**Kick-off: miniature air gripper**

Our web catalogue sells pneumatics to builders of small assembly machines. They ask for a parallel gripper with two fingers for very light parts. It ships assembled and tested. A gripper that rattles or sticks comes back to us.

**Performance**
- 10 mm bore, single acting, normally closed; 2 mm travel per finger.
- Filtered air, 2.5 to 5.9 bar. At 5 bar each finger opens with at least 8 N.
- Holds 80 g with the fingers' outer faces on air at 5 bar, and 30 g with the inner faces with the air off.
- Customers' jaws reach up to 30 mm beyond the housing.
- No play across the travel; at most 0.2 mm along it.
- 180 cycles a minute, -10 to 60 °C, dry indoor machines.
- At most 65 x 32 x 20 mm and 55 g.
- Customers change the piston seal with hand tools, without losing jaw alignment.

**Must fit existing brackets, jaws and switches**
- Broad faces: two M3, 16 mm apart, 23 mm from the rear.
- Narrow sides: two M3 each, 11.4 mm apart, 27 mm from the rear.
- Rear: two M3 on an 18 x 12 mm diagonal; locating recess 11 H9, 1.5 mm deep.
- Fingers: 4 mm along the travel, 5 mm wide, 12 mm long; two M2.5 each, 5.7 mm apart, the first 3 mm from the tip; 3.5 to 5 mm between them when shut.
- Air fittings M3.
- Slide-in magnetic switches in both narrow sides: groove mouth 5 mm, 6.2 mm inside, 5.2 mm deep.

**Business**
- 10,000 a year, at a factory cost of €40.
- We machine and grind small metal parts and assemble by hand at benches, with no assembly machines. The smallest bore that we can grind is 3 mm.

**Design reasoning**

## What 80 g and 30 g ask of a 10 mm bore

With smooth jaws (friction 0.2, two faces) each finger needs 2.5 times the part's weight. A factor of about 5 for acceleration and safety makes that 12 times: 9.4 N for 80 g and 3.5 N for 30 g.

The piston gives 78.5 mm² x 0.5 MPa = 39.3 N. One spring must close the gripper, and it also opposes the air. I choose 1.08 N/mm, which gives 9.9 N shut and 12.3 N open. I estimate the seal's drag at 3.5 N at 5 bar and 1.5 N vented.

The worst load on the mechanism comes at 5.9 bar near the shut end: (46.3 - 9.9) / 2 = 18 N per finger, losses ignored. With 30 mm jaws this also tries to twist each finger out of its guide.

## One thrust into two fingers, and jaws that must not bind

| Choice | Option | At the brief's limits | Result |
|---|---|---|---|
| Drive | Two pistons end to end across the width | Cap 4.9 + spring 9.3 + head 5.7 mm, twice = 39.8 mm; 32 allowed | Too wide |
| Drive | 45° wedge on the rod | At friction 0.2 it passes 0.8/1.2 = 67 %: 7.8 N opening, 2.8 N closing | Too weak both ways |
| Drive | Two bell cranks | Shaft friction costs 0.2 x 1.41 x 1.5/6.3 = 7 %; I allow 15 % in all | Chosen |
| Guide | Plain slide, foot 9.9 mm long | At friction 0.15 the tip gets 10/(1 + 0.3 x 34.7/9.9) = 4.9 N | Loses half the force |
| Guide | Preloaded crossed rollers | Little friction, no play | Chosen |

With cranks each finger opens with (39.3 - 12.3 - 3.5) x 0.85 / 2 = 10 N and closes with (9.9 - 1.5) x 0.85 / 2 = 3.6 N.

## Cranks with equal arms

The shafts stand 6.3 mm either side of the bore's axis, so an inner arm that ends on the axis is 6.3 mm long. The outer arm is the same, so each finger moves as far as the piston, less 0.14 mm of play in the pins. The piston's stroke is therefore 2.2 mm. Each crank swings 10° either side of square, and its forks slide only 0.1 mm along their arms.

The load on a shaft is 18.2 x 1.41 = 26 N. Over 3 x 5.4 mm that is 1.6 MPa, so a thinner shaft would carry it. Our grinding limit sets 3 mm.

Both inner arms share one 2 mm pin, above and below the rod's flat tongue. The two cranks are therefore the same part, one turned over.

## A guide ground in one holding

At 18 N and 30 mm reach the couple on a finger is 18.2 x 34.7 = 632 N mm. Two races take it on rollers 5.1 mm apart, lying at 45°: 632 / (2 x 5.1 x 0.71) = 88 N per roller. Between wheel relief and groove mouth each face gives 0.86 mm of contact, which makes about 2,200 MPa. The raceways must therefore be hardened and ground.

Two separate rails on dowels would each float in a 0.05 mm slip fit, and the preload is only 2 µm. So both sides are one piece, joined by a bridge behind the fingers. The dowels only place it.

The rollers travel half as far as the finger. Foot length is 8.3 mm of row + 1.1 mm + 2 x 0.25 mm spare = 9.9 mm. Hand assembly rules out twenty loose rollers, so I buy them in four filled cages of five, with the grade picked for preload.

## A cylinder that opens from the rear

Seal changes must leave the guide alone, so everything comes out backwards: wire ring, cap, bumper, piston. The piston unscrews from the rod with a 3 mm key, while the levers stop the rod from turning. The bore steps from 11 to 10.4 to 10 mm over 15° ramps, so neither seal is squeezed past the ring groove or air port.

A cap with a plain outer face might need air at the port to push it out, which can shoot it into someone's face. It therefore has a blind M3 thread, and one of the bracket's screws pulls it out with the hose off. Three turns of thread and the drill's point take 2.9 mm, so the cap's floor is 3.4 mm thick and the bumper's nose only 1 mm long. A longer cylinder would cut into the side threads.

A wear ring guides the piston, and the rod runs in a plain hole in the hard-anodised body. The spring chamber is vented and needs no rod seal. A polyurethane bumper ends the closing stroke. The piston's neck meets the bore's floor when open.

A ring magnet on the piston works the switches, 2.3 mm from the groove's floor.

## Pieces, materials and the cost aim

At €40, milling raceways, lugs and forks from bar for 50,000 pieces a year is out. Rail, fingers and levers are metal injection moulded, and only working faces, fits and threads are machined. The switch grooves are undercut, which an extruded body gives at no machining cost.

| Piece | Material | Process | What it asks of the shape |
|---|---|---|---|
| Body | aluminium 6063-T6 | extruded, sawn, milled, hard anodised | bores cut 0.04 mm over size for the coat |
| Rail | 16MnCr5 | metal injection moulded, hardened, ground | pockets where it is thickest |
| Finger (2) | 16MnCr5 | as the rail, tapped | wheel relief in the V roots |
| Lever (2) | stainless 420 | metal injection moulded, forks milled, bore ground | open forks |
| Piston, cap | aluminium 6061-T6 | turned, anodised | round outside |
| Rod | stainless 303 | turned, milled, ground | undercut behind the thread |
| Bumper | TPU | injection moulded | slides round the barb |
| Spring | stainless 304 | coiled | closed ends |
| Roller stopper (4) | spring steel | stamped | flat |
| Breather | brass C360 | turned from hexagon bar | one holding |
| Label | PET | die cut | rounded corners |

Bought: U-cup, O-ring, wear ring, wire ring, magnet, pins, lever shafts, dowels, caged rollers and screws.

## Air line

The hose goes to the M3 port 8 mm from the rear, fed by an external 3/2 valve. The port at 17.5 mm holds the breather. The gripper carries no cable; the switches bring their own.

## Assembly and seal change

1. Press the centre pin into the rod; put the rod in from the front.
2. Slide in the levers, push up their shafts, tighten the set screws.
3. From the rear: spring, piston with its seal, wear ring and magnet, bumper, cap, wire ring.
4. Press in the dowels. On the bench, slide each finger into the rail with its drive pin and inner stopper on, push in two cages, and close the races with the outer stopper.
5. Set the guide onto the dowels and forks; fit four M1.6 screws, breather and label.
6. Test each gripper before it ships; this test still has to be written.

For a new seal, the hose comes off first. A pin through a 0.8 mm hole in the underside lifts the wire ring, and an M3 screw pulls the cap.

## Check against the brief

| Target | Verdict |
|---|---|
| 10 mm bore, closes without air | Met |
| 2 mm per finger | Not shown yet: 2.2 - 0.14 = 2.06 mm, even if the bumper gives nothing, but length tolerances of bore, cap, bumper and piston can take the 0.06 mm. A 2 mm piston stroke would leave 1.86 mm. Tolerances to be added up, travel to be measured |
| 2.5 to 5.9 bar | To be tested: at 2.5 bar an estimated 5 N of thrust is left at full opening |
| 8 N opening at 5 bar | 10 N by estimate; to be tested |
| 80 g / 30 g | At 5 bar 10 N against 9.4; 3.6 N against 3.5. Almost no margin on the spring, and its tolerance or cold drag can use that up: its force must be rebalanced against the opening force, then tested |
| 30 mm jaws | Rollers at about 2,200 MPa; hardened raceways carry 4,000 MPa at rest. Their fatigue life must be calculated; to be tested |
| Play | Along: 0.04 + 0.04 + 0.04 x 1.41 = 0.14 mm of 0.2, met only if tolerances of forks and bores add no more than 0.06 mm; drawings must ensure that. Across: preloaded, to be tested |
| 180 cycles a minute | Two strokes at 40 mm/s take 0.11 s of 0.33 s; to be tested |
| -10 to 60 °C | Nitrile (-30 to 100 °C) and polyurethane (-30 to 80 °C) suit it; to be tested |
| 65 x 32 x 20 mm | Met: 57 x 28 x 16.5 mm with label |
| 55 g | Estimated at 42 to 48 g; to be weighed |
| Brackets, jaws, switches, fittings | Sizes met, but a fitting more than 5.4 mm across overhangs the underside, and a bracket on the side with the ports must clear fitting and breather; about 4.2 mm between shut fingers under spring load. Open until the existing fittings and brackets are checked against these limits |
| Seal change | To be tested: guide and levers stay in place, and a screw pulls the cap out with the hose off. Whether pliers grip the bumper well enough by its 1 mm nose is part of that test. A bracket over the rear or the release hole comes off first; whether the jaws return to their place with it is also to be tested |
| €40 | Not costed; cost aim served by the extruded body and moulded steel parts. Caged rollers, grinding and bench time at 10,000 a year must be priced before release |

Points beyond the table:
- The lever slot is open and the breather has no filter, so this suits dry, clean machines only. The catalogue must say so; for dusty machines it needs a filter and a slot cover.
- The open stop is metal on metal. If it proves noisy or wears at 180 cycles a minute, it needs a buffer.
- Screws longer than 5.1 mm in the broad faces enter the switch grooves; the catalogue must state this limit, and the screws of existing brackets must be checked against it.
- Only 0.4 mm of wall separates the wire ring's groove from the switch grooves. It lies outside the seal, and the cap's 50 N would load it to only 3 MPa if it were this thin all round.
- A bracket on the labelled face sits on 0.1 mm of film unless the label is removed, so the label must move or ship loose.
- Whether a switch tells the ends of a 2.2 mm stroke apart is to be tested.

design.py (build123d, millimetres) builds the pieces and their assembly, and ends with product, the parts list, where each made piece names the folder of its shop programs. Its other words: bodies: what moves as one, the first standing still; joins: how the copies of a body hold; joints: a tree, each at 0 in the pose drawn; flexible: thin and springy; stops: copies that meet at the end of a range; loops: pins that close a linkage; springs: their two ends; order: each copy with the way it comes from, and how far; show: about six seconds of the product at work; along: threaded on before the wire is fixed; yearly: how many are made in a year; spec: the ratings, loads, sizes and flows of such a product; drives: what moves each axis; tools: tool points with their payload.

FILE: design.py
"""Parallel air gripper, 10 mm bore, single acting, normally closed.

X runs along the bore towards the fingers, Y along their travel, Z through the thickness.
"""
import math

from build123d import *

# Threads: tap drill and pitch by major diameter
TAP_DRILL = {1.6: 1.25, 2: 1.6, 2.5: 2.05, 3: 2.5}
PITCH = {1.6: 0.35, 2: 0.4, 2.5: 0.45, 3: 0.5}
DRILL_POINT, SPOT_POINT = 140, 118
MOUTH = 0.2  # countersink round a tapped or reamed hole
LEAD_IN = 0.3  # where a pin, rod or roller goes in
PRESS = 0.02  # holes for pressed pins are this much under size

# Body
BODY_L, BODY_W, BODY_T, BODY_R = 40.4, 23, 16.4, 0.5
GROOVE_MOUTH, GROOVE_W, GROOVE_DEPTH, GROOVE_LIP, GROOVE_R = 5, 6.2, 5.2, 0.9, 0.2  # takes a slide-in magnetic switch
SLOT_W, SLOT_DEPTH = 6.2, 12
WELL_W, WELL_H, WELL_DEPTH, WELL_R = 8, 14.4, 11, 3  # across the slot; takes the rail's bridge, holds grease and lightens the body
MOUNT_THREAD = 3  # M3 x 0.5 on the broad faces, the narrow sides and the rear
FACE_HOLE_X, FACE_HOLE_PITCH = 23, 16
SIDE_HOLE_X, SIDE_HOLE_PITCH = 27, 11.4
REAR_HOLE_Y, REAR_HOLE_Z = 9, 6
MOUNT_DEPTH, MOUNT_DRILLED = 6, 8  # the rear holes are blind; those of the two narrow sides are drilled on until they meet
RECESS_D, RECESS_DEPTH = 11, 1.5  # 11 H9 once coated, for a locating spigot
COAT_ROOM = 0.04  # bores are cut this much over size; hard anodising closes them by 0.025, to the middle of H9

# Cylinder: the bore steps down twice, so that each seal passes groove and port unsqueezed and enters its seat on a ramp
BORE, STROKE = 10, 2.2  # each finger travels as far as the piston, less 0.14 of play in the pins
CAP_BORE, CAP_BORE_END, BORE_END, RAMP_ANGLE = 10.4, 8.8, 24.4, 15
RAMP_SLOPE = math.tan(math.radians(RAMP_ANGLE))
CAP_RAMP_L, BORE_RAMP_L = (RECESS_D - CAP_BORE) / 2 / RAMP_SLOPE, (CAP_BORE - BORE) / 2 / RAMP_SLOPE
ROD_HOLE = 4  # a plain coated bearing; the spring's chamber is vented and needs no seal
RING_WIRE, RING_GAP_ANGLE, RING_END_ANGLE = 0.8, 36, 24  # round wire ring behind the cap
RING_PLAY = 0.1  # the cap gives this far against the spring to let the ring in
RING_GROOVE_D = RECESS_D + RING_WIRE
RELEASE_D = 0.8  # a pin through the underside lifts the ring's end out of its groove
PORT_THREAD, PORT_DEPTH, PORT_DRILLED = 3, 5, 6.2  # M3 x 0.5 air ports in the far side
SUPPLY_X, VENT_X, PORT_Z = 8, 17.5, -5.5
PASSAGE_D, PASSAGE_SLANT, PASSAGE_L = 1, 12, 7.6  # from the middle of a port into the bore

# Cap
CAP_BOSS_D = 9.3
CAP_FLANGE_T, CAP_SPIGOT_L, CAP_LAND, CAP_PLAY = 0.8, 3.3, 0.6, 0.07  # 0.075 of play once both are coated
CAP_POCKET_D, CAP_POCKET_DEPTH = 7.2, 1.5
PULL_DEPTH, PULL_DRILLED = 1.5, 2.4  # blind M3 thread in the outer face; a bracket's screw pulls the cap out
O_RING_ID, CORD, SQUEEZE, O_GROOVE_W = 8.5, 1, 0.2, 1.3
O_GROOVE_D = CAP_BORE - 2 * (CORD - SQUEEZE)
CAP_FLANGE_X = RECESS_DEPTH + RING_WIRE
CAP_SPIGOT_X = CAP_FLANGE_X + CAP_FLANGE_T
CAP_END_X = CAP_SPIGOT_X + CAP_SPIGOT_L
CAP_SEAL_X = CAP_END_X - CAP_LAND - O_GROOVE_W / 2

# Piston, with bumper, magnet, lip seal, wear ring and spring
BUMPER_D, BUMPER_T, BUMPER_NOSE_D, BUMPER_NOSE_L, BUMPER_RIB = 6.5, 1, 6, 1, 1.3  # polyurethane of 90 Shore A
STEM_D, STEM_L, BARB_D, BARB_L, BARB_TIP_D = 2.9, 1.5, 3.6, 1.1, 2.4  # the bumper buttons into the piston
BARB_GROOVE_D, BARB_GROOVE_W = 3.8, 1.2
MAGNET_OD, MAGNET_ID, MAGNET_L, GLUE_GAP = 8, 5, 2.5, 0.06
SOCKET_AF, SOCKET_PLAY, SOCKET_DRILLED = 3, 0.04, 4  # under the bumper, for a 3 mm hexagon key: the piston screws on and off from the rear
PISTON_D, PISTON_LAND, NECK_D = 9.8, 0.7, 6.2  # only the wear ring touches the bore
CUP_ID, CUP_L, CUP_GROOVE_W = 7, 2, 2.3  # U-cup 10 x 7 x 2
CUP_HEEL, CUP_RELIEF, CUP_LIP, CUP_BAND, CUP_BITE = 0.8, 0.15, 0.4, 0.5, 0.04  # as fitted; free, the thin lips flare to 10.3 and 6.7
WEAR_T, WEAR_L, WEAR_GROOVE_W, WEAR_PLAY, WEAR_GAP_ANGLE = 0.5, 1.2, 1.3, 0.06, 10
STUB_D, WEAR_GROOVE_D = MAGNET_ID - GLUE_GAP, BORE - WEAR_PLAY - 2 * WEAR_T
PISTON_X = CAP_END_X - CAP_POCKET_DEPTH + BUMPER_NOSE_L + BUMPER_T
PISTON_L = BORE_END - STROKE - PISTON_X
CUP_GROOVE_AT = MAGNET_L + PISTON_LAND
WEAR_GROOVE_AT = CUP_GROOVE_AT + CUP_GROOVE_W + PISTON_LAND
HEAD_END = WEAR_GROOVE_AT + WEAR_GROOVE_W + PISTON_LAND
PILOT_D, PILOT_L, PILOT_PLAY = 3, 2, 0.02  # centres the rod in the piston's neck
PILOT_REAMED, PILOT_DRILL, PILOT_DRILLED = 2.3, 2.8, 2.9
STUD_THREAD, STUD_L, STUD_TAPPED, STUD_DRILLED = 2.5, 7, 7.8, 8.8  # depths from the rod's shoulder
STUD_RELIEF_D, RELIEF_W = 1.9, 1.2  # undercut behind a thread
SPRING_WIRE, SPRING_OD, SPRING_COILS, SPRING_FREE = 0.7, 8, 5, 18.5  # 1.08 N/mm: 9.9 N shut, 12.3 N open
SPRING_X = PISTON_X + HEAD_END
SPRING_L = BORE_END - SPRING_X

# Levers: bell cranks with equal arms
PIVOT_X, ARM = 34, 6.3
BOSS_R, BOSS_AT, LEVER_T = 2.8, (0.2, 0.4), 6
HEEL_X, HEEL_W, HEEL_REACH, HEEL_R = -2.6, 1.4, 3.9, 0.2
SHAFT_D, SHAFT_L, SHAFT_TOP = 3, 11.8, 5.6  # slips in from below, up to this height over the axis
SHAFT_DRILLED, SHAFT_PILOT = 6.4, 2.8
PIN_PLAY, PRONG, PRONG_R = 0.04, 1, 0.4
INNER_ARM_T, OUTER_ARM_T, FORK_OVERRUN = 1.9, 2.2, 0.9
SET_THREAD, SET_L, SET_Z = 2, 3, -5  # locks a lever shaft
SWING = math.degrees(math.atan(STROKE / 2 / ARM))

# Rod and centre pin
ROD_PLAY, ROD_NOSE, TONGUE_T, TONGUE_L = 0.07, 2.2, 2, 5.2  # 0.045 of play in the coated bearing
ROD_D = ROD_HOLE - ROD_PLAY
CENTRE_PIN_D, CENTRE_PIN_L = 2, 6
CENTRE_PIN_X = PIVOT_X - STROKE / 2
ROD_X = PISTON_X + PISTON_L
ROD_L = CENTRE_PIN_X + ROD_NOSE - ROD_X

# Twin rail: one piece, so that both raceways are ground parallel in one holding
RAIL_L, RAIL_DEPTH, RAIL_H, RAIL_R = 28, 4.6, 4.6, 0.4
RAIL_Z = SLOT_W / 2
FRONT_X = BODY_L + RAIL_DEPTH
BRIDGE_W, BRIDGE_H, BRIDGE_T, BRIDGE_R = 4, 10.4, 2, 1  # joins the two sides behind the fingers
CORING_L, CORING_W, CORING_DEPTH, CORING_Z = 8.2, 1.7, 3.6, 5.8  # one pocket in front of each end of the bridge, where the moulding is thickest
GATE_MARK_D = 1.4  # the gate's stub is sunk with a drill's point
RAIL_SCREW, RAIL_SCREW_L, RAIL_SCREW_HEAD, RAIL_SCREW_Y, RAIL_SCREW_Z = 1.6, 7, 0.8, 9.5, 5.6
RAIL_HOLE, COUNTERBORE_D, COUNTERBORE_DEPTH = 1.8, 3, 0.9
RAIL_TAPPED, RAIL_DRILLED = 4, 5
DOWEL_D, DOWEL_L, DOWEL_SLIP = 1.2, 6, 0.05  # two, in the upper side; they place the guide and have no part in its fit
DOWEL_Y, DOWEL_Z = 6.1, 5.8  # 1.5 diameters or more from the rail's outer face, its raceway, pocket and counterbore
DOWEL_DEPTH, DOWEL_DRILLED, DOWEL_PILOT = 3, 3.8, 1.1

# Caged crossed rollers: no play; their grade, in steps of 1 micron, is picked for 2 microns of preload
RACE_X, RACE_Z = 42.6, 2.9
ROLLER_D, ROLLER_L, ROLLERS, ROLLER_PITCH = 1.5, 1.4, 5, 1.7
CAGE_W, CAGE_T, CAGE_END, CAGE_PLAY = 3.2, 0.2, 0.3, 0.02
ROW_L = (ROLLERS - 1) * ROLLER_PITCH + ROLLER_D
RACE_HALF = ROLLER_D / math.sqrt(2)
ROOT_W, ROOT_DEPTH = 0.5, 0.02  # relief for the grinding wheel in the root of a V
ENTRY_L, ENTRY_ANGLE = 0.5, 20  # flare at both ends of the rail's raceways

# Fingers
GAP = 4.3
POST_L, POST_W, POST_T, POST_R = 12, 4, 5, 0.9
JAW_THREAD, JAW_HOLE_FIRST, JAW_HOLE_PITCH = 2.5, 3, 5.7  # M2.5 x 0.45 for the user's jaws
FOOT_T, FOOT_DEPTH, FOOT_GAP = 5.4, 4, 2.4  # the gap between the shut feet takes the inner stoppers, and keeps their screws apart while the bumper gives
ROLLING_ROOM = 0.25  # left to the rollers at each end of the stroke; they lag their finger by half its travel
FOOT_L = ROW_L + STROKE / 2 + 2 * ROLLING_ROOM
FOOT_Y = (FOOT_GAP - GAP) / 2
LUG_DEPTH, LUG_END, LUG_R = 6.8, 8.6, 0.6
POCKET_T, POCKET_DEPTH, POCKET_WALL = 2.6, 3.4, 1  # takes the lever's fork
EAR_START, EAR_W, EAR_DEPTH, CHEEK_DEPTH = 0.9, 4.2, 6.5, 4.6  # two ears carry the pin; solid cheeks back the raceways
FINGER_PIN_D, FINGER_PIN_L, FINGER_PIN_PILOT = 1.5, 5, 1.3  # pressed flush, onto the step in its hole
FINGER_PIN_X = PIVOT_X + ARM - FRONT_X
FINGER_PIN_Y = ARM - STROKE / 2 - GAP / 2
STOPPER_W, STOPPER_H, STOPPER_T, STOPPER_R, STOPPER_HOLE = 3.6, 5.3, 0.2, 0.3, 1.7  # meets the end roller; the cage passes over it
STOPPER_SCREW, STOPPER_SCREW_L, STOPPER_SCREW_HEAD, STOPPER_TAPPED = 1.6, 3, 0.5, 3.4

# Breather plug and label
PLUG_AF, PLUG_HEAD, PLUG_L, PLUG_HOLE, PLUG_RELIEF_D = 4.5, 1.2, 4.5, 1.2, 2.3
LABEL_X, LABEL_L, LABEL_W, LABEL_R, LABEL_T = 0.6, 14, 20.4, 1, 0.1

# Ratings
RATED_BAR, PEAK_BAR, FINGER_NEWTONS = 5, 5.9, 8
PISTON_AREA = math.pi * BORE**2 / 4

SIDES = (1, -1)
UP = (Align.CENTER, Align.CENTER, Align.MIN)
DOWN = (Align.CENTER, Align.CENTER, Align.MAX)

# Hole mouths on the body: (point, direction into the metal)
FACE_HOLES = [((FACE_HOLE_X, a * FACE_HOLE_PITCH / 2, b * BODY_T / 2), (0, 0, -b)) for b in SIDES for a in SIDES]
SIDE_HOLES = [((SIDE_HOLE_X, a * BODY_W / 2, b * SIDE_HOLE_PITCH / 2), (0, -a, 0)) for a in SIDES for b in SIDES]
REAR_HOLES = [((0, a * REAR_HOLE_Y, a * REAR_HOLE_Z), (1, 0, 0)) for a in SIDES]
PORTS = [((x, BODY_W / 2, PORT_Z), (0, -1, 0)) for x in (SUPPLY_X, VENT_X)]
PASSAGE_WAY = (0, -math.cos(math.radians(PASSAGE_SLANT)), math.sin(math.radians(PASSAGE_SLANT)))
PASSAGES = [((x, (BODY_W - PORT_DRILLED) / 2, PORT_Z), PASSAGE_WAY) for x in (SUPPLY_X, VENT_X)]
SHAFT_HOLES = [((PIVOT_X, a * ARM, -BODY_T / 2), (0, 0, 1)) for a in SIDES]
RELEASE_HOLES = [((RECESS_DEPTH + (RING_WIRE + RING_PLAY) / 2, 0, -BODY_T / 2), (0, 0, 1))]
SET_HOLES = [((BODY_L, a * ARM, SET_Z), (-1, 0, 0)) for a in SIDES]
RAIL_SCREW_HOLES = [((BODY_L, a * RAIL_SCREW_Y, b * RAIL_SCREW_Z), (-1, 0, 0)) for b in SIDES for a in SIDES]
DOWEL_HOLES = [((BODY_L, a * DOWEL_Y, DOWEL_Z), (-1, 0, 0)) for a in SIDES]


def point_length(d, angle=DRILL_POINT):
    """Length of a drill's point."""
    return d / 2 / math.tan(math.radians(angle / 2))


def hole(d, depth, pilot=None, drilled=None, mouth=MOUTH):
    """Cutter along +Z for a countersunk hole; a blind one runs on at its pilot's size into the drill's point."""
    outline = [(0, 0), (d / 2 + mouth, 0), (d / 2, mouth), (d / 2, depth)]
    outline += [(pilot / 2, depth), (pilot / 2, drilled), (0, drilled + point_length(pilot))] if pilot else [(0, depth)]
    with BuildPart(mode=Mode.PRIVATE) as cutter:
        with BuildSketch(Plane.XZ) as section:
            Polygon(*dict.fromkeys(outline), align=None)
        revolve(section.sketch, axis=Axis.Z)
    return cutter.part


def sink(cutter, mouths):
    """Cuts a hole at each mouth of the part that is being built."""
    with Locations(*[Plane(at, z_dir=way) for at, way in mouths]):
        add(cutter, mode=Mode.SUBTRACT)


def race_section(stock=0.0):
    """The square channel of the crossed rollers, on its corner, with a relief in both roots."""
    with BuildSketch(mode=Mode.PRIVATE) as race:
        RegularPolygon(RACE_HALF - stock * math.sqrt(2), 4)
        SlotOverall(2 * (RACE_HALF + ROOT_DEPTH), ROOT_W, rotation=90)
    return race.sketch


def body_section():
    """The extruded section, with a switch groove in each narrow side."""
    room = GROOVE_DEPTH - GROOVE_LIP
    with BuildSketch(mode=Mode.PRIVATE) as section:
        RectangleRounded(BODY_W, BODY_T, BODY_R)
        with GridLocations(BODY_W - 2 * GROOVE_LIP - room, 0, 2, 1):
            RectangleRounded(room, GROOVE_W, GROOVE_R, mode=Mode.SUBTRACT)
        with GridLocations(BODY_W - GROOVE_LIP, 0, 2, 1):
            Rectangle(2 * GROOVE_LIP, GROOVE_MOUTH, mode=Mode.SUBTRACT)
    return section.sketch


def make_body():
    recess, cap_bore, bore = ((d + COAT_ROOM) / 2 for d in (RECESS_D, CAP_BORE, BORE))
    groove_end, slot_floor = CAP_FLANGE_X + RING_PLAY, BODY_L - SLOT_DEPTH
    with BuildPart() as body:
        with BuildSketch(Plane.YZ) as profile:
            add(body_section())
        extrude(profile.sketch, BODY_L)
        # recess, ring groove, cap's bore, cylinder and rod bearing
        with BuildSketch(Plane.XY) as bores:
            Polygon((0, 0), (0, recess + MOUTH), (MOUTH, recess),
                    (RECESS_DEPTH, recess), (RECESS_DEPTH, RING_GROOVE_D / 2), (groove_end, RING_GROOVE_D / 2), (groove_end, recess),
                    (CAP_SPIGOT_X, recess), (CAP_SPIGOT_X + CAP_RAMP_L, cap_bore), (CAP_BORE_END, cap_bore), (CAP_BORE_END + BORE_RAMP_L, bore),
                    (BORE_END, bore), (BORE_END, ROD_HOLE / 2), (slot_floor - point_length(2 * LEAD_IN, SPOT_POINT), ROD_HOLE / 2),
                    (slot_floor, ROD_HOLE / 2 + LEAD_IN), (slot_floor, 0), align=None)
        revolve(bores.sketch, axis=Axis.X, mode=Mode.SUBTRACT)
        # lever slot and the well across it
        with Locations((BODY_L - SLOT_DEPTH / 2, 0, 0)):
            Box(SLOT_DEPTH, BODY_W, SLOT_W, mode=Mode.SUBTRACT)
        with BuildSketch(Plane.YZ.offset(BODY_L)) as well:
            RectangleRounded(WELL_W, WELL_H, WELL_R)
        extrude(well.sketch, -WELL_DEPTH, mode=Mode.SUBTRACT)
        # mounting threads on five faces
        sink(hole(MOUNT_THREAD, BODY_T / 2), FACE_HOLES)
        sink(hole(MOUNT_THREAD, MOUNT_DEPTH, TAP_DRILL[MOUNT_THREAD], MOUNT_DRILLED, MOUTH / 2), REAR_HOLES)
        sink(hole(MOUNT_THREAD, MOUNT_DEPTH, mouth=MOUTH / 2), SIDE_HOLES)
        sink(hole(TAP_DRILL[MOUNT_THREAD], BODY_W, mouth=0), SIDE_HOLES[:2])
        # air ports and their passages
        sink(hole(PORT_THREAD, PORT_DEPTH, TAP_DRILL[PORT_THREAD], PORT_DRILLED, MOUTH / 2), PORTS)
        sink(hole(PASSAGE_D, PASSAGE_L, mouth=0), PASSAGES)
        # lever shafts, their set screws, and the release hole of the snap ring
        sink(hole(SHAFT_D, BODY_T / 2 + SHAFT_TOP, SHAFT_PILOT, BODY_T / 2 + SHAFT_DRILLED, LEAD_IN), SHAFT_HOLES)
        sink(hole(SET_THREAD, BODY_L - PIVOT_X), SET_HOLES)
        sink(hole(RELEASE_D, (BODY_T - BORE) / 2, mouth=0), RELEASE_HOLES)
        # seat of the rail
        sink(hole(RAIL_SCREW, RAIL_TAPPED, TAP_DRILL[RAIL_SCREW], RAIL_DRILLED), RAIL_SCREW_HOLES)
        sink(hole(DOWEL_D - PRESS, DOWEL_DEPTH, DOWEL_PILOT, DOWEL_DRILLED, LEAD_IN), DOWEL_HOLES)
    return body.part


RAIL_BOLT_MOUTHS = [((RAIL_DEPTH, y, z), way) for (_, y, z), way in RAIL_SCREW_HOLES]
RAIL_DOWEL_MOUTHS = [((0, y, a * z), (1, 0, 0)) for a in SIDES for (_, y, z), _ in DOWEL_HOLES]  # it fits either way up
GATE_MARKS = [((RAIL_DEPTH / 2, 0, RAIL_Z + RAIL_H), (0, 0, -1))]


def rail_races(stock=0.0):
    """Both raceways over the rail's length, flared where the rollers come in."""
    flare = ENTRY_L * math.tan(math.radians(ENTRY_ANGLE)) * math.sqrt(2)
    centres = [(RACE_X - BODY_L, a * RACE_Z) for a in SIDES]
    with BuildPart(mode=Mode.PRIVATE) as races:
        with BuildSketch(Plane.XZ) as section:
            with Locations(*centres):
                add(race_section(stock))
        extrude(section.sketch, RAIL_L / 2, both=True)
        for a in SIDES:
            with BuildSketch(Plane.XZ.offset(a * RAIL_L / 2)) as entry:
                with Locations(*centres):
                    RegularPolygon(RACE_HALF + flare, 4)
            extrude(entry.sketch, -a * 2 * ENTRY_L, taper=ENTRY_ANGLE)
    return races.part


def rail_blank(stock=0.0):
    """The twin rail as moulded, with stock on the faces that are ground. It seats on X = 0."""
    with BuildPart() as rail:
        with Locations(*[(RAIL_DEPTH / 2, 0, a * (RAIL_Z + RAIL_H / 2)) for a in SIDES]):
            Box(RAIL_DEPTH, RAIL_L, RAIL_H)
        fillet(rail.edges(), RAIL_R)
        if stock:
            extrude(rail.faces().group_by(Axis.X)[0], stock)
        with BuildSketch(Plane.YZ.offset(-BRIDGE_T)) as bridge:
            RectangleRounded(BRIDGE_W, BRIDGE_H, BRIDGE_R)
        extrude(bridge.sketch, BRIDGE_T + RAIL_R)
        chamfer(rail.edges().group_by(Axis.X)[0], LEAD_IN)
        with BuildSketch(Plane.YZ.offset(RAIL_DEPTH)) as coring:
            with GridLocations(0, 2 * CORING_Z, 1, 2):
                SlotOverall(CORING_L, CORING_W)
        extrude(coring.sketch, -CORING_DEPTH, mode=Mode.SUBTRACT)
        add(rail_races(stock), mode=Mode.SUBTRACT)
        sink(hole(RAIL_HOLE, RAIL_DEPTH + stock, mouth=0), RAIL_BOLT_MOUTHS)
        sink(hole(COUNTERBORE_D, COUNTERBORE_DEPTH, mouth=0), RAIL_BOLT_MOUTHS)
    return rail.part


def make_rail():
    with BuildPart() as rail:
        add(rail_blank())
        sink(hole(DOWEL_D + DOWEL_SLIP, RAIL_DEPTH, mouth=LEAD_IN), RAIL_DOWEL_MOUTHS)
        with Locations(*[Plane(at, z_dir=way) for at, way in GATE_MARKS]):
            Cone(GATE_MARK_D / 2, 0, point_length(GATE_MARK_D, SPOT_POINT), align=UP, mode=Mode.SUBTRACT)
    return rail.part


JAW_HOLES = [((POST_L - JAW_HOLE_FIRST - k * JAW_HOLE_PITCH, POST_W, 0), (0, -1, 0)) for k in range(2)]
STOPPER_HOLES = [((-STOPPER_W / 2, FOOT_Y, 0), (0, 1, 0)), ((-STOPPER_W / 2, FOOT_Y + FOOT_L, 0), (0, -1, 0))]
FINGER_PIN_HOLES = [((FINGER_PIN_X, FINGER_PIN_Y, FOOT_T / 2), (0, 0, -1))]


def finger_pocket():
    """Room for the lever's fork, open to the rear and towards the other finger."""
    width = LUG_END - POCKET_WALL - EAR_START
    with BuildPart(mode=Mode.PRIVATE) as pocket:
        with Locations((-LUG_DEPTH, EAR_START, 0)):
            Box(POCKET_DEPTH, width, POCKET_T, align=(Align.MIN, Align.MIN, Align.CENTER))
        with BuildSketch(Plane.XZ.offset(-EAR_START)) as lead_in:
            with Locations((-LUG_DEPTH, 0)):
                Trapezoid(POCKET_T + 4 * LEAD_IN, 2 * LEAD_IN, 45, rotation=-90, align=(Align.CENTER, Align.MIN))
        extrude(lead_in.sketch, -width)
    return pocket.part


def finger_blank(stock=0.0):
    """A finger as moulded, with stock on the faces that are ground. The post starts at X = 0, and grips with Y = 0 and Y = POST_W."""
    with BuildPart() as finger:
        Box(POST_L, POST_W, POST_T, align=(Align.MIN, Align.MIN, Align.CENTER))
        fillet(finger.edges().filter_by(Axis.X) + finger.edges().group_by(Axis.X)[-1], POST_R)
        if stock:
            extrude(finger.faces().filter_by(Axis.Y), stock)
        with BuildSketch() as foot:
            with Locations((0, FOOT_Y)):
                Rectangle(FOOT_DEPTH, FOOT_L, align=(Align.MAX, Align.MIN))
            with Locations((0, EAR_START)):
                Rectangle(CHEEK_DEPTH, LUG_END - EAR_START, align=(Align.MAX, Align.MIN))
                RectangleRounded(EAR_DEPTH, EAR_W, LUG_R, align=(Align.MAX, Align.MIN))
            with Locations((0, LUG_END)):
                Rectangle(LUG_DEPTH, POCKET_WALL, align=Align.MAX)
            fillet(foot.vertices().group_by(Axis.X)[0].sort_by(Axis.Y)[-1], LUG_R)
        extrude(foot.sketch, FOOT_T / 2, both=True)
        with BuildSketch(Plane.XZ.offset(-FOOT_Y)) as races:
            with Locations(*[(RACE_X - FRONT_X, a * RACE_Z) for a in SIDES]):
                add(race_section(stock))
        extrude(races.sketch, -FOOT_L, mode=Mode.SUBTRACT)
        add(finger_pocket(), mode=Mode.SUBTRACT)
    return finger.part


def make_finger():
    with BuildPart() as finger:
        add(finger_blank())
        sink(hole(JAW_THREAD, POST_W, mouth=MOUTH / 2), JAW_HOLES)
        sink(hole(STOPPER_SCREW, STOPPER_TAPPED, mouth=MOUTH / 2), STOPPER_HOLES)
        sink(hole(TAP_DRILL[STOPPER_SCREW], FOOT_L, mouth=0), STOPPER_HOLES[:1])
        sink(hole(FINGER_PIN_D - PRESS, FINGER_PIN_L, FINGER_PIN_PILOT, FOOT_T), FINGER_PIN_HOLES)
    return finger.part


LEVER_BORE_MOUTHS = [((0, 0, a * LEVER_T / 2), (0, 0, -a)) for a in SIDES]


def fork_section(pin_d, stock=0.0):
    """A lever arm along +X, forked round a pin."""
    gap = pin_d + PIN_PLAY
    with BuildSketch(mode=Mode.PRIVATE) as arm:
        Rectangle(ARM + FORK_OVERRUN, gap + 2 * PRONG, align=(Align.MIN, Align.CENTER))
        with Locations((ARM + pin_d - PRONG_R, 0)):
            SlotCenterToCenter(2 * pin_d, gap - 2 * stock, mode=Mode.SUBTRACT)
        fillet(arm.vertices().group_by(Axis.X)[-1], PRONG_R)
    return arm.sketch


def lever_blank(stock=0.0):
    """A lever at mid stroke without its bore: the outer arm points to +X, the thin inner arm to -Y."""
    with BuildPart() as lever:
        with BuildSketch() as boss:
            with Locations(BOSS_AT):
                Circle(BOSS_R)
            with Locations(Rot(0, 0, SWING) * Pos(HEEL_X, 0)):
                RectangleRounded(HEEL_W, HEEL_REACH, HEEL_R, align=(Align.MIN, Align.MIN))
        extrude(boss.sketch, LEVER_T / 2, both=True)
        with BuildSketch() as outer_arm:
            add(fork_section(FINGER_PIN_D, stock))
        extrude(outer_arm.sketch, OUTER_ARM_T / 2, both=True)
        with BuildSketch(Plane.XY.offset(LEVER_T / 2)) as inner_arm:
            add(fork_section(CENTRE_PIN_D, stock), rotation=-90)
        extrude(inner_arm.sketch, -INNER_ARM_T)
    return lever.part


def make_lever():
    with BuildPart() as lever:
        add(lever_blank())
        sink(hole(SHAFT_D + PIN_PLAY, LEVER_T / 2, mouth=LEAD_IN), LEVER_BORE_MOUTHS)
    return lever.part


def groove(root_d, start, width):
    """Cuts a groove round the Z axis of the part that is being built."""
    with BuildSketch(Plane.XZ, mode=Mode.PRIVATE) as section:
        with Locations((root_d / 2, start)):
            Rectangle(BORE, width, align=Align.MIN)
    revolve(section.sketch, axis=Axis.Z, mode=Mode.SUBTRACT)


def make_piston():
    """Along Z from its rear end: magnet stub, head with the grooves for seal and wear ring, and the neck that guides the spring."""
    rear, front = [((0, 0, 0), (0, 0, 1))], [((0, 0, PISTON_L), (0, 0, -1))]
    with BuildPart() as piston:
        Cylinder(STUB_D / 2, MAGNET_L, align=UP)
        with Locations((0, 0, MAGNET_L)):
            Cylinder(PISTON_D / 2, HEAD_END - MAGNET_L, align=UP)
        with Locations((0, 0, HEAD_END)):
            Cylinder(NECK_D / 2, PISTON_L - HEAD_END, align=UP)
        rims = piston.edges().filter_by(GeomType.CIRCLE)
        chamfer([e for e in rims if e.radius > NECK_D / 2 + 1] + rims.group_by(Axis.Z)[0] + rims.group_by(Axis.Z)[-1], MOUTH)
        groove(CUP_ID, CUP_GROOVE_AT, CUP_GROOVE_W)
        groove(WEAR_GROOVE_D, WEAR_GROOVE_AT, WEAR_GROOVE_W)
        # key socket, with the groove for the bumper's barb behind it
        sink(hole(SOCKET_AF, SOCKET_DRILLED, SOCKET_AF, SOCKET_DRILLED), rear)
        with Locations((0, 0, STEM_L)):
            Cylinder(BARB_GROOVE_D / 2, BARB_GROOVE_W, align=UP, mode=Mode.SUBTRACT)
        with BuildSketch() as socket:
            RegularPolygon((SOCKET_AF + SOCKET_PLAY) / 2, 6, major_radius=False)
        extrude(socket.sketch, STEM_L, mode=Mode.SUBTRACT)
        # pilot and thread for the rod
        sink(hole(PILOT_D, PILOT_REAMED, PILOT_DRILL, PILOT_DRILLED, MOUTH / 2), front)
        sink(hole(STUD_THREAD, STUD_TAPPED, TAP_DRILL[STUD_THREAD], STUD_DRILLED, 0), front)
    return piston.part


def make_rod():
    """Along Z from its shoulder; the tongue's flats look along X."""
    with BuildPart() as rod:
        Cylinder((PILOT_D - PILOT_PLAY) / 2, PILOT_L, align=DOWN)
        chamfer(rod.edges().group_by(Axis.Z)[0], LEAD_IN)
        Cylinder(ROD_D / 2, ROD_L, align=UP)
        with Locations((0, 0, -PILOT_L)):
            Cylinder(STUD_RELIEF_D / 2, RELIEF_W, align=DOWN)
        with Locations((0, 0, -PILOT_L - RELIEF_W)):
            Cylinder(STUD_THREAD / 2, STUD_L - PILOT_L - RELIEF_W, align=DOWN)
        ends = rod.edges().filter_by(GeomType.CIRCLE).group_by(Axis.Z)
        chamfer(ends[0] + ends[-1], LEAD_IN)
        with Locations(*[(a * (TONGUE_T + ROD_D) / 2, 0, ROD_L) for a in SIDES]):
            Box(ROD_D, ROD_D, TONGUE_L, align=DOWN, mode=Mode.SUBTRACT)
        sink(hole(CENTRE_PIN_D - PRESS, TONGUE_T), [((TONGUE_T / 2, 0, ROD_L - ROD_NOSE), (-1, 0, 0))])
    return rod.part


PULL_HOLES = [((0, 0, 0), (0, 0, 1))]


def make_cap():
    """Along Z from its outer face, which is the floor of the locating recess. Pushed in, its cone stops on the body's ramp."""
    flange, spigot = (RECESS_D - CAP_PLAY) / 2, (CAP_BORE - CAP_PLAY) / 2
    with BuildPart() as cap:
        Cylinder(CAP_BOSS_D / 2, RING_WIRE, align=UP)
        with Locations((0, 0, CAP_FLANGE_X - RECESS_DEPTH)):
            Cylinder(flange, CAP_FLANGE_T, align=UP)
        with Locations((0, 0, CAP_SPIGOT_X - RECESS_DEPTH)):
            Cone(flange, spigot, CAP_RAMP_L, align=UP)
            Cylinder(spigot, CAP_SPIGOT_L, align=UP)
        ends = cap.edges().filter_by(GeomType.CIRCLE).group_by(Axis.Z)
        chamfer(ends[0] + ends[-1], LEAD_IN)
        groove(O_GROOVE_D, CAP_SEAL_X - O_GROOVE_W / 2 - RECESS_DEPTH, O_GROOVE_W)
        sink(hole(CAP_POCKET_D, CAP_POCKET_DEPTH, mouth=0), [((0, 0, CAP_END_X - RECESS_DEPTH), (0, 0, -1))])
        sink(hole(MOUNT_THREAD, PULL_DEPTH, TAP_DRILL[MOUNT_THREAD], PULL_DRILLED, MOUTH / 2), PULL_HOLES)
    return cap.part


def make_bumper():
    """Its head bears on Z = 0 and backs the magnet; the cross-shaped nose leaves the piston's face open to the air."""
    with BuildPart() as bumper:
        Cylinder(STEM_D / 2, STEM_L, align=UP)
        with Locations((0, 0, STEM_L)):
            Cone(BARB_D / 2, BARB_TIP_D / 2, BARB_L, align=UP)
        Cylinder(BUMPER_D / 2, BUMPER_T, align=DOWN)
        with BuildSketch(Plane.XY.offset(-BUMPER_T)) as nose:
            SlotOverall(BUMPER_NOSE_D, BUMPER_RIB)
            SlotOverall(BUMPER_NOSE_D, BUMPER_RIB, rotation=90)
        extrude(nose.sketch, -BUMPER_NOSE_L)
    return bumper.part


def make_stopper():
    with BuildPart() as stopper:
        with BuildSketch() as plate:
            RectangleRounded(STOPPER_W, STOPPER_H, STOPPER_R)
            Circle(STOPPER_HOLE / 2, mode=Mode.SUBTRACT)
        extrude(plate.sketch, STOPPER_T)
    return stopper.part


def make_breather():
    """A hexagon plug with a vent hole; its head bears on Z = 0."""
    with BuildPart() as plug:
        with BuildSketch() as head:
            RegularPolygon(PLUG_AF / 2, 6, major_radius=False)
        extrude(head.sketch, PLUG_HEAD)
        Cylinder(PLUG_RELIEF_D / 2, RELIEF_W, align=DOWN)
        with Locations((0, 0, -RELIEF_W)):
            Cylinder(PORT_THREAD / 2, PLUG_L - RELIEF_W, align=DOWN)
        chamfer(plug.edges().group_by(Axis.Z)[0], LEAD_IN)
        Hole(PLUG_HOLE / 2)
    return plug.part


def make_label():
    with BuildPart() as label:
        with BuildSketch() as film:
            RectangleRounded(LABEL_L, LABEL_W, LABEL_R)
        extrude(film.sketch, LABEL_T)
    return label.part


def tube(outer, inner, length):
    with BuildPart() as part:
        Cylinder(outer / 2, length, align=UP)
        Hole(inner / 2)
    return part.part


def make_spring():
    return tube(SPRING_OD, SPRING_OD - 2 * SPRING_WIRE, SPRING_L)


# Bought parts

def make_magnet():
    return tube(MAGNET_OD, MAGNET_ID, MAGNET_L)


def make_o_ring():
    # Drawn as bought; fitted, it is squeezed by 18 %
    with BuildPart() as seal:
        Torus((O_RING_ID + CORD) / 2, CORD / 2)
    return seal.part


def make_cup_seal():
    """Its heel bears on Z = 0 and clears the bore; the lips look to -Z, at the air, and lie bent against bore and groove."""
    middle, gland = (BORE + CUP_ID) / 4, (BORE - CUP_ID) / 4
    heel, tip = gland - CUP_RELIEF, gland + CUP_BITE
    half = [(heel, 0), (heel, -CUP_HEEL), (tip, CUP_BAND - CUP_L), (tip, -CUP_L), (tip - CUP_LIP, -CUP_L), (heel - CUP_LIP, -CUP_HEEL)]
    with BuildPart() as seal:
        with BuildSketch(Plane.XZ) as section:
            Polygon(*[(middle + a * r, z) for a in SIDES for r, z in half[::a]], align=None)
        revolve(section.sketch, axis=Axis.Z)
    return seal.part


def make_wear_ring():
    with BuildPart() as ring:
        with BuildSketch(Plane.XZ) as section:
            with Locations((WEAR_GROOVE_D / 2, 0)):
                Rectangle(WEAR_T, WEAR_L, align=(Align.MIN, Align.CENTER))
        revolve(section.sketch, axis=Axis.Z, revolution_arc=360 - WEAR_GAP_ANGLE)
    return ring.part


def make_cage():
    # The lips that keep a roller in each window are left off
    with BuildPart() as cage:
        with BuildSketch() as strip:
            Rectangle(CAGE_W, ROW_L + 2 * CAGE_END)
            with GridLocations(0, ROLLER_PITCH, 1, ROLLERS):
                Rectangle((ROLLER_D + ROLLER_L) / math.sqrt(2), ROLLER_D + CAGE_PLAY, mode=Mode.SUBTRACT)
        extrude(strip.sketch, CAGE_T / 2, both=True)
    return cage.part


def make_snap_ring():
    """Half of the wire lies in the body's groove, and half behind the cap's flange."""
    with BuildPart() as wire:
        with BuildSketch(Plane.XZ) as section:
            with Locations((RECESS_D / 2, 0)):
                Circle(RING_WIRE / 2)
        revolve(section.sketch, axis=Axis.Z, revolution_arc=360 - RING_GAP_ANGLE)
    return wire.part


def make_pin(d, length, align=Align.CENTER):
    """A ground pin or roller along Z."""
    with BuildPart() as pin:
        Cylinder(d / 2, length, align=align)
        chamfer(pin.edges().filter_by(GeomType.CIRCLE), d / 10)
    return pin.part


def make_pan_screw(d, length, height, head=2.8):
    with BuildPart() as screw:
        Cylinder(head / 2, height, align=UP)
        fillet(screw.edges().group_by(Axis.Z)[-1], 0.55 * height)
        Cylinder(d / 2, length, align=DOWN)
        chamfer(screw.edges().group_by(Axis.Z)[0], d / 10)
        with BuildSketch(Plane.XY.offset(height)) as cross:
            Rectangle(d, d / 4)
            Rectangle(d / 4, d)
        extrude(cross.sketch, -0.6 * height, mode=Mode.SUBTRACT)
    return screw.part


def make_set_screw(d=SET_THREAD, length=SET_L, key=0.9):
    with BuildPart() as screw:
        Cylinder(d / 2, length, align=DOWN)
        chamfer(screw.edges().group_by(Axis.Z)[0], d / 8)
        with BuildSketch() as socket:
            RegularPolygon(key / 2, 6, major_radius=False)
        extrude(socket.sketch, -0.6 * d, mode=Mode.SUBTRACT)
    return screw.part


# Places. The gripper lies on a broad face; the near side is the far side turned over about the bore.
AXIS_Z = BODY_T / 2
CENTRE = Location((0, 0, AXIS_Z))
HALVES = [CENTRE, CENTRE * Rot(180, 0, 0)]
FINGERS = [half * Location((FRONT_X, GAP / 2, 0)) for half in HALVES]
FOOT_ENDS = [Location(at, (90 * way[1], 0, 0)) for at, way in STOPPER_HOLES]
ROW_Y = FOOT_Y + FOOT_L - ROLLING_ROOM - ROW_L / 2  # shut, the rollers lie towards the foot's outer end
CAGES = [place * Location((RACE_X - FRONT_X, ROW_Y, a * RACE_Z), (90 - 90 * a, 0, 0)) for place in FINGERS for a in SIDES]
WINDOWS = [Location((0, (k - (ROLLERS - 1) / 2) * ROLLER_PITCH, 0), (0, 45 * (-1) ** k, 0)) for k in range(ROLLERS)]


def along_bore(x, y=0, z=0):
    """A place whose Z points along the bore."""
    return CENTRE * Location((x, y, z), (0, 90, 0))

if __name__ == "__main__":
    finger, lever, stopper, cage = make_finger(), make_lever(), make_stopper(), make_cage()
    roller, dowel, shaft = make_pin(ROLLER_D, ROLLER_L), make_pin(DOWEL_D, DOWEL_L, UP), make_pin(SHAFT_D, SHAFT_L)
    finger_pin, set_screw = make_pin(FINGER_PIN_D, FINGER_PIN_L), make_set_screw()
    rail_screw = make_pan_screw(RAIL_SCREW, RAIL_SCREW_L, RAIL_SCREW_HEAD)
    stopper_screw = make_pan_screw(STOPPER_SCREW, STOPPER_SCREW_L, STOPPER_SCREW_HEAD)
    assembly = Compound(children=[
        CENTRE * make_body(),  # Body-1
        along_bore(RECESS_DEPTH) * make_cap(),  # Cap-1
        along_bore(CAP_SEAL_X) * make_o_ring(),  # Cap seal-1
        along_bore(CAP_FLANGE_X - RING_WIRE / 2) * Rot(0, 0, -RING_END_ANGLE) * make_snap_ring(),  # Snap ring-1
        along_bore(SPRING_X) * make_spring(),  # Spring-1
        along_bore(PISTON_X) * make_piston(),  # Piston-1
        along_bore(PISTON_X + CUP_GROOVE_AT + CUP_GROOVE_W) * make_cup_seal(),  # Piston seal-1
        along_bore(PISTON_X + WEAR_GROOVE_AT + WEAR_GROOVE_W / 2) * make_wear_ring(),  # Wear ring-1
        along_bore(PISTON_X) * make_magnet(),  # Magnet-1
        along_bore(PISTON_X) * make_bumper(),  # Bumper-1
        along_bore(ROD_X) * make_rod(),  # Rod-1
        CENTRE * Location((CENTRE_PIN_X, 0, 0)) * make_pin(CENTRE_PIN_D, CENTRE_PIN_L),  # Centre pin-1
        *[half * Location((PIVOT_X, ARM, 0), (0, 0, -SWING)) * lever for half in HALVES],  # Lever
        *[CENTRE * Location((PIVOT_X, a * ARM, SHAFT_TOP - SHAFT_L / 2)) * shaft for a in SIDES],  # Lever shaft
        *[along_bore(PIVOT_X + SHAFT_D / 2 + SET_L, a * ARM, SET_Z) * set_screw for a in SIDES],  # Set screw
        CENTRE * Location((BODY_L, 0, 0)) * make_rail(),  # Rail-1
        *[along_bore(x - DOWEL_DEPTH, y, z) * dowel for (x, y, z), _ in DOWEL_HOLES],  # Dowel
        *[along_bore(FRONT_X - COUNTERBORE_DEPTH, y, z) * rail_screw for (_, y, z), _ in RAIL_SCREW_HOLES],  # Rail screw
        *[place * finger for place in FINGERS],  # Finger
        *[place * Location((FINGER_PIN_X, FINGER_PIN_Y, (FOOT_T - FINGER_PIN_L) / 2)) * finger_pin for place in FINGERS],  # Finger pin
        *[place * cage for place in CAGES],  # Roller cage
        *[place * window * roller for place in CAGES for window in WINDOWS],  # Roller
        *[place * end * stopper for place in FINGERS for end in FOOT_ENDS],  # Roller stopper
        *[place * end * Location((0, 0, STOPPER_T)) * stopper_screw for place in FINGERS for end in FOOT_ENDS],  # Stopper screw
        CENTRE * Location((VENT_X, BODY_W / 2, PORT_Z), (-90, 0, 0)) * make_breather(),  # Breather-1
        Location((LABEL_X + LABEL_L / 2, 0, BODY_T)) * make_label(),  # Label-1
    ])


def copies(piece, first, last):
    return [f"{piece}-{n}" for n in range(first, last + 1)]


def thread(d, start, end, male=False):
    return {"male": male, "d": d, "pitch": PITCH[d], "from": list(start), "to": list(end)}


def tapped(d, depth, mouths):
    return [thread(d, at, Vector(at) + Vector(way) * depth) for at, way in mouths]


def caged(n):
    """Cage n with its rollers."""
    return [f"Roller cage-{n}", *copies("Roller", ROLLERS * (n - 1) + 1, ROLLERS * n)]


def finger_set(n):
    """All that travels with finger n."""
    return [f"Finger-{n}", f"Finger pin-{n}", *caged(2 * n - 1), *caged(2 * n),
            *copies("Roller stopper", 2 * n - 1, 2 * n), *copies("Stopper screw", 2 * n - 1, 2 * n)]


def cage_steps(n, face, outward):
    """Cage n comes from its maker filled, and is pushed as one into its race, through the flared end of the rail."""
    cage, *rollers = caged(n)
    return [{"group": f"cage {n}", "steps": [{"put": [cage]}, *[{"put": [roller], "from": face, "travel": 3} for roller in rollers]]},
            {"put": [f"@cage {n}"], "from": outward, "travel": 14}]


def stopper_steps(n, way):
    """Stopper n and its screw."""
    return [{"put": [f"{piece}-{n}"], "from": way, "travel": 8} for piece in ("Roller stopper", "Stopper screw")]


def finger_steps(n, side):
    """Finger n goes into the rail with its pin and inner stopper. A greased cage follows in each race, and the outer stopper shuts both in."""
    up, down, outward, inward = [0, 0, side], [0, 0, -side], [0, side, 0], [0, -side, 0]
    return [
        {"group": f"finger {n}", "steps": [
            {"put": [f"Finger-{n}"]},
            {"put": [f"Finger pin-{n}"], "from": up, "travel": 10},
            *stopper_steps(2 * n - 1, inward)]},
        {"put": [f"@finger {n}"], "from": outward, "travel": 18},
        *cage_steps(2 * n - 1, up, outward), *cage_steps(2 * n, down, outward),
        *stopper_steps(2 * n, outward)]


HANDS = [(1, "far", 1), (2, "near", -1)]
HARD_PIN = {"material": "bearing steel 100Cr6", "finish": "steel"}
NITRILE = {"material": "rubber NBR", "finish": "black rubber"}
CAGED_ROLLERS = "crossed-roller bearing cage, stainless strip with 5 hardened ground rollers 1.5 x 1.4 at 1.7 pitch, graded"
BLACK_STEEL = "#3d3d43 blackened steel"

product = {
    "name": "Parallel air gripper, 10 mm bore, normally closed",
    "yearly": 10000,
    "pieces": {
        "Body": {"folder": "body", "material": "aluminium 6063-T6", "finish": "#a5a192 anodised aluminium",
                 "threads": [*tapped(PORT_THREAD, PORT_DEPTH, PORTS), *tapped(MOUNT_THREAD, MOUNT_DEPTH, SIDE_HOLES + REAR_HOLES),
                             *tapped(MOUNT_THREAD, (BODY_T - GROOVE_W) / 2, FACE_HOLES)]},
        "Cap": {"folder": "cap", "material": "aluminium 6061-T6", "finish": "#a5a192 anodised aluminium",
                "threads": tapped(MOUNT_THREAD, PULL_DEPTH, PULL_HOLES)},
        "Piston": {"folder": "piston", "material": "aluminium 6061-T6", "finish": "#a5a192 anodised aluminium",
                   "threads": [thread(STUD_THREAD, (0, 0, PISTON_L - PILOT_DRILLED), (0, 0, PISTON_L - STUD_TAPPED))]},
        "Rod": {"folder": "rod", "material": "stainless steel 303", "finish": "stainless steel",
                "threads": [thread(STUD_THREAD, (0, 0, -PILOT_L - RELIEF_W), (0, 0, -STUD_L), male=True)]},
        "Bumper": {"folder": "bumper", "material": "TPU", "finish": "#d9c98f plastic"},
        "Spring": {"folder": "spring", "material": "stainless steel 304", "finish": "stainless steel"},
        "Lever": {"folder": "lever", "material": "stainless steel 420", "finish": "stainless steel"},
        "Rail": {"folder": "rail", "material": "case-hardening steel 16MnCr5", "finish": BLACK_STEEL},
        "Finger": {"folder": "finger", "material": "case-hardening steel 16MnCr5", "finish": BLACK_STEEL,
                   "threads": tapped(JAW_THREAD, POST_W, JAW_HOLES)},
        "Roller stopper": {"folder": "roller_stopper", "material": "spring steel", "finish": BLACK_STEEL},
        "Breather": {"folder": "breather", "material": "brass C360", "finish": "nickel",
                     "threads": [thread(PORT_THREAD, (0, 0, -RELIEF_W), (0, 0, -PLUG_L), male=True)]},
        "Label": {"folder": "label", "material": "PET", "finish": "#d4d5d6 plastic"},
        "Cap seal": {"bought": "ORING 8.5x1", **NITRILE},
        "Piston seal": {"bought": "low-friction pneumatic U-cup lip seal 10 x 7 x 2, NBR", **NITRILE},
        "Wear ring": {"bought": "split piston wear ring 10 x 9 x 1.2, POM", "material": "acetal (POM)", "finish": "white plastic", "flexible": True},
        "Snap ring": {"bought": "round wire snap ring for an 11 mm bore, wire 0.8", "material": "spring steel", "finish": "blackened steel", "flexible": True},
        "Magnet": {"bought": "ring magnet 8 x 5 x 2.5, resin-bonded ferrite, axial", "finish": "dark grey plastic", "grams": 0.28},
        "Centre pin": {"bought": "hardened ground dowel pin ISO 8734 2x6", **HARD_PIN},
        "Dowel": {"bought": "ISO2338 1.2x6", "finish": "steel"},
        "Finger pin": {"bought": "hardened ground dowel pin ISO 8734 1.5x5", **HARD_PIN},
        "Lever shaft": {"bought": "hardened ground needle roller DIN 5402-3 3 x 11.8", **HARD_PIN},
        "Roller": {"bought": CAGED_ROLLERS, **HARD_PIN},
        "Roller cage": {"bought": CAGED_ROLLERS, "material": "stainless steel 304", "finish": "stainless steel"},
        "Set screw": {"bought": "ISO4026 M2x3", "finish": "blackened steel"},
        "Rail screw": {"bought": "precision pan head screw JCIS 10-70 type 3, M1.6x7, cross recess", "finish": "blackened steel",
                       "threads": [thread(RAIL_SCREW, (0, 0, 0), (0, 0, -RAIL_SCREW_L), male=True)]},
        "Stopper screw": {"bought": "precision pan head screw JCIS 10-70 type 2, M1.6x3, cross recess", "finish": "blackened steel",
                          "threads": [thread(STOPPER_SCREW, (0, 0, 0), (0, 0, -STOPPER_SCREW_L), male=True)]},
    },
    "bodies": {
        "frame": ["Body-1"],
        "piston": ["Piston-1", "Rod-1", "Piston seal-1", "Wear ring-1", "Magnet-1", "Bumper-1", "Centre pin-1"],
        **{f"{hand} lever": [f"Lever-{n}"] for n, hand, _ in HANDS},
        **{f"{hand} finger": finger_set(n) for n, hand, _ in HANDS},
    },
    "joins": [
        ["Magnet-1", "Piston-1", "glue"], ["Bumper-1", "Piston-1", "snap"], ["Centre pin-1", "Rod-1", "press"],
        ["Snap ring-1", "Body-1", "snap"], ["Wear ring-1", "Piston-1", "snap"], ["Label-1", "Body-1", "glue"],
        *[[dowel, "Body-1", "press"] for dowel in copies("Dowel", 1, 2)],
        *[[f"Finger pin-{n}", f"Finger-{n}", "press"] for n, _, _ in HANDS],
        # The rod's stud, the screws and the plug are set in removable thread locker.
        ["Rod-1", "Piston-1", "glue"],
        *[[screw, "Body-1", "glue"] for screw in (*copies("Rail screw", 1, 4), *copies("Set screw", 1, 2), "Breather-1")],
        *[[screw, f"Finger-{n}", "glue"] for n, _, _ in HANDS for screw in copies("Stopper screw", 2 * n - 1, 2 * n)],
    ],
    "joints": [
        {"name": "piston", "type": "slide", "on": "frame", "moves": "piston", "at": [SPRING_X, 0, AXIS_Z], "axis": [1, 0, 0], "range": [0, STROKE]},
        *[{"name": f"{hand} lever", "type": "hinge", "on": "frame", "moves": f"{hand} lever", "at": [PIVOT_X, side * ARM, AXIS_Z],
           "axis": [0, 0, side], "range": [0, 2 * SWING]} for _, hand, side in HANDS],
        *[{"name": f"{hand} finger", "type": "slide", "on": "frame", "moves": f"{hand} finger", "at": [RACE_X, side * ARM, AXIS_Z],
           "axis": [0, side, 0], "range": [0, STROKE]} for _, hand, side in HANDS],
    ],
    "loops": [
        *[{"between": [f"{hand} lever", "piston"], "type": "slot", "at": [CENTRE_PIN_X, 0, AXIS_Z + side * (LEVER_T - INNER_ARM_T) / 2],
           "axis": [0, 0, 1], "along": [STROKE / 2, side * ARM, 0]} for _, hand, side in HANDS],
        *[{"between": [f"{hand} lever", f"{hand} finger"], "type": "slot", "at": [PIVOT_X + ARM, side * (ARM - STROKE / 2), AXIS_Z],
           "axis": [0, 0, 1], "along": [ARM, -side * STROKE / 2, 0]} for _, hand, side in HANDS],
    ],
    "stops": [
        {"joint": "piston", "at": 0, "between": ["Bumper-1", "Cap-1"]},
        {"joint": "piston", "at": STROKE, "between": ["Piston-1", "Body-1"]},
    ],
    "springs": [{"copy": "Spring-1", "from": ["piston", [SPRING_X, 0, AXIS_Z]], "to": ["frame", [BORE_END, 0, AXIS_Z]]}],
    # The only supply is air, 2.5 to 5.9 bar, at the rear M3 port; venting it lets the spring shut the fingers.
    # rated and peak are the cylinder's thrust at 5 and 5.9 bar. The one lip seal drags 1.5 N vented and 3.5 N at 5 bar, and the levers pass on 85 %:
    # each finger opens with 10 N at 5 bar and shuts with 3.6 to 4.6 N, and 2.5 bar opens it fully with 5 N of thrust to spare.
    "drives": [{"joint": "piston", "by": ["Body-1", "Piston-1"], "rated": round(PISTON_AREA * RATED_BAR / 10),
                "peak": round(PISTON_AREA * PEAK_BAR / 10), "speed": 40, "brake": False}],
    # Air grips 80 g with the fingers' outer faces, the spring 30 g with the inner ones; each finger presses with 12 times that weight.
    "tools": [{"on": "Finger-1", "at": [FRONT_X + POST_L - JAW_HOLE_FIRST, y, AXIS_Z], "payload_kg": kg} for y, kg in ((GAP / 2 + POST_W, 0.08), (GAP / 2, 0.03))],
    "order": [
        {"put": ["Body-1"]},
        # The centre pin is pressed on the bench, down to the floor of a stepped anvil that leaves both ends equally proud.
        {"group": "rod", "steps": [{"put": ["Rod-1"]}, {"put": ["Centre pin-1"], "from": [0, 0, 1], "travel": 8}]},
        {"put": ["@rod"], "from": [1, 0, 0], "travel": 30},
        *[{"put": [f"Lever-{n}"], "path": [[STROKE / 4, side * ARM / 2, 0], [0, side * 12, 0]]} for n, _, side in HANDS],
        {"put": copies("Lever shaft", 1, 2), "from": [0, 0, -1], "travel": 18},
        {"put": copies("Set screw", 1, 2), "from": [1, 0, 0], "travel": 10},
        {"put": ["Spring-1"], "from": [-1, 0, 0], "travel": 30},
        {"group": "piston", "steps": [
            {"put": ["Piston-1"]},
            {"put": ["Piston seal-1"], "from": [-1, 0, 0], "travel": 8},
            {"put": ["Wear ring-1"], "from": [1, 0, 0], "travel": 12},
            {"put": ["Magnet-1"], "from": [-1, 0, 0], "travel": 8}]},
        # The levers keep the rod's tongue from turning while the piston is screwed on, or off for a new seal.
        {"put": ["@piston"], "from": [-1, 0, 0], "travel": 28},
        {"put": ["Bumper-1"], "from": [-1, 0, 0], "travel": 14},
        {"group": "cap", "steps": [{"put": ["Cap-1"]}, {"put": ["Cap seal-1"], "from": [1, 0, 0], "travel": 6}]},
        {"put": ["@cap"], "from": [-1, 0, 0], "travel": 12},
        {"put": ["Snap ring-1"], "from": [-1, 0, 0], "travel": 8},
        {"put": copies("Dowel", 1, 2), "from": [1, 0, 0], "travel": 8},
        {"group": "guide", "steps": [{"put": ["Rail-1"]}, *[step for n, _, side in HANDS for step in finger_steps(n, side)]]},
        {"put": ["@guide"], "from": [1, 0, 0], "travel": 12},
        {"put": copies("Rail screw", 1, 4), "from": [1, 0, 0], "travel": 12},
        {"put": ["Breather-1"], "from": [0, 1, 0], "travel": 8},
        {"put": ["Label-1"], "from": [0, 0, 1], "travel": 5},
    ],
    "show": [{"move": {"piston": to}, "seconds": seconds} for seconds in (1.4, 0.9, 0.6) for to in (STROKE, 0)],
    "spec": {
        "size": [FRONT_X + POST_L, RAIL_L, BODY_T],
        "grams": 42,
        "mates": [["Body-1", "M3"], ["Cap-1", "M3"], ["Finger-1", "M2.5"], ["Finger-2", "M2.5"]],
        # Both fingers work at once, and share the one cylinder's thrust.
        "work": [{"drive": "piston", "by": "fluid", "out": f"{hand} finger", "travel": STROKE, "newtons": FINGER_NEWTONS,
                  "rated": round(PISTON_AREA * RATED_BAR / 10)} for _, hand, _ in HANDS],
        "loads": [{"in": "Body-1", "bar": PEAK_BAR}],
        "flows": [
            {"of": "air", "bar": PEAK_BAR, "bore": 0.8, "in": [SUPPLY_X, BODY_W / 2 - 1, AXIS_Z + PORT_Z], "out": [SUPPLY_X, 0, AXIS_Z + (CAP_BORE + MAGNET_OD) / 4]},
            {"of": "air", "bar": 0, "bore": 0.8, "in": [VENT_X, 0, AXIS_Z + (BORE + SPRING_OD) / 4], "out": [VENT_X, BODY_W / 2, AXIS_Z + PORT_Z]}],
    },
}
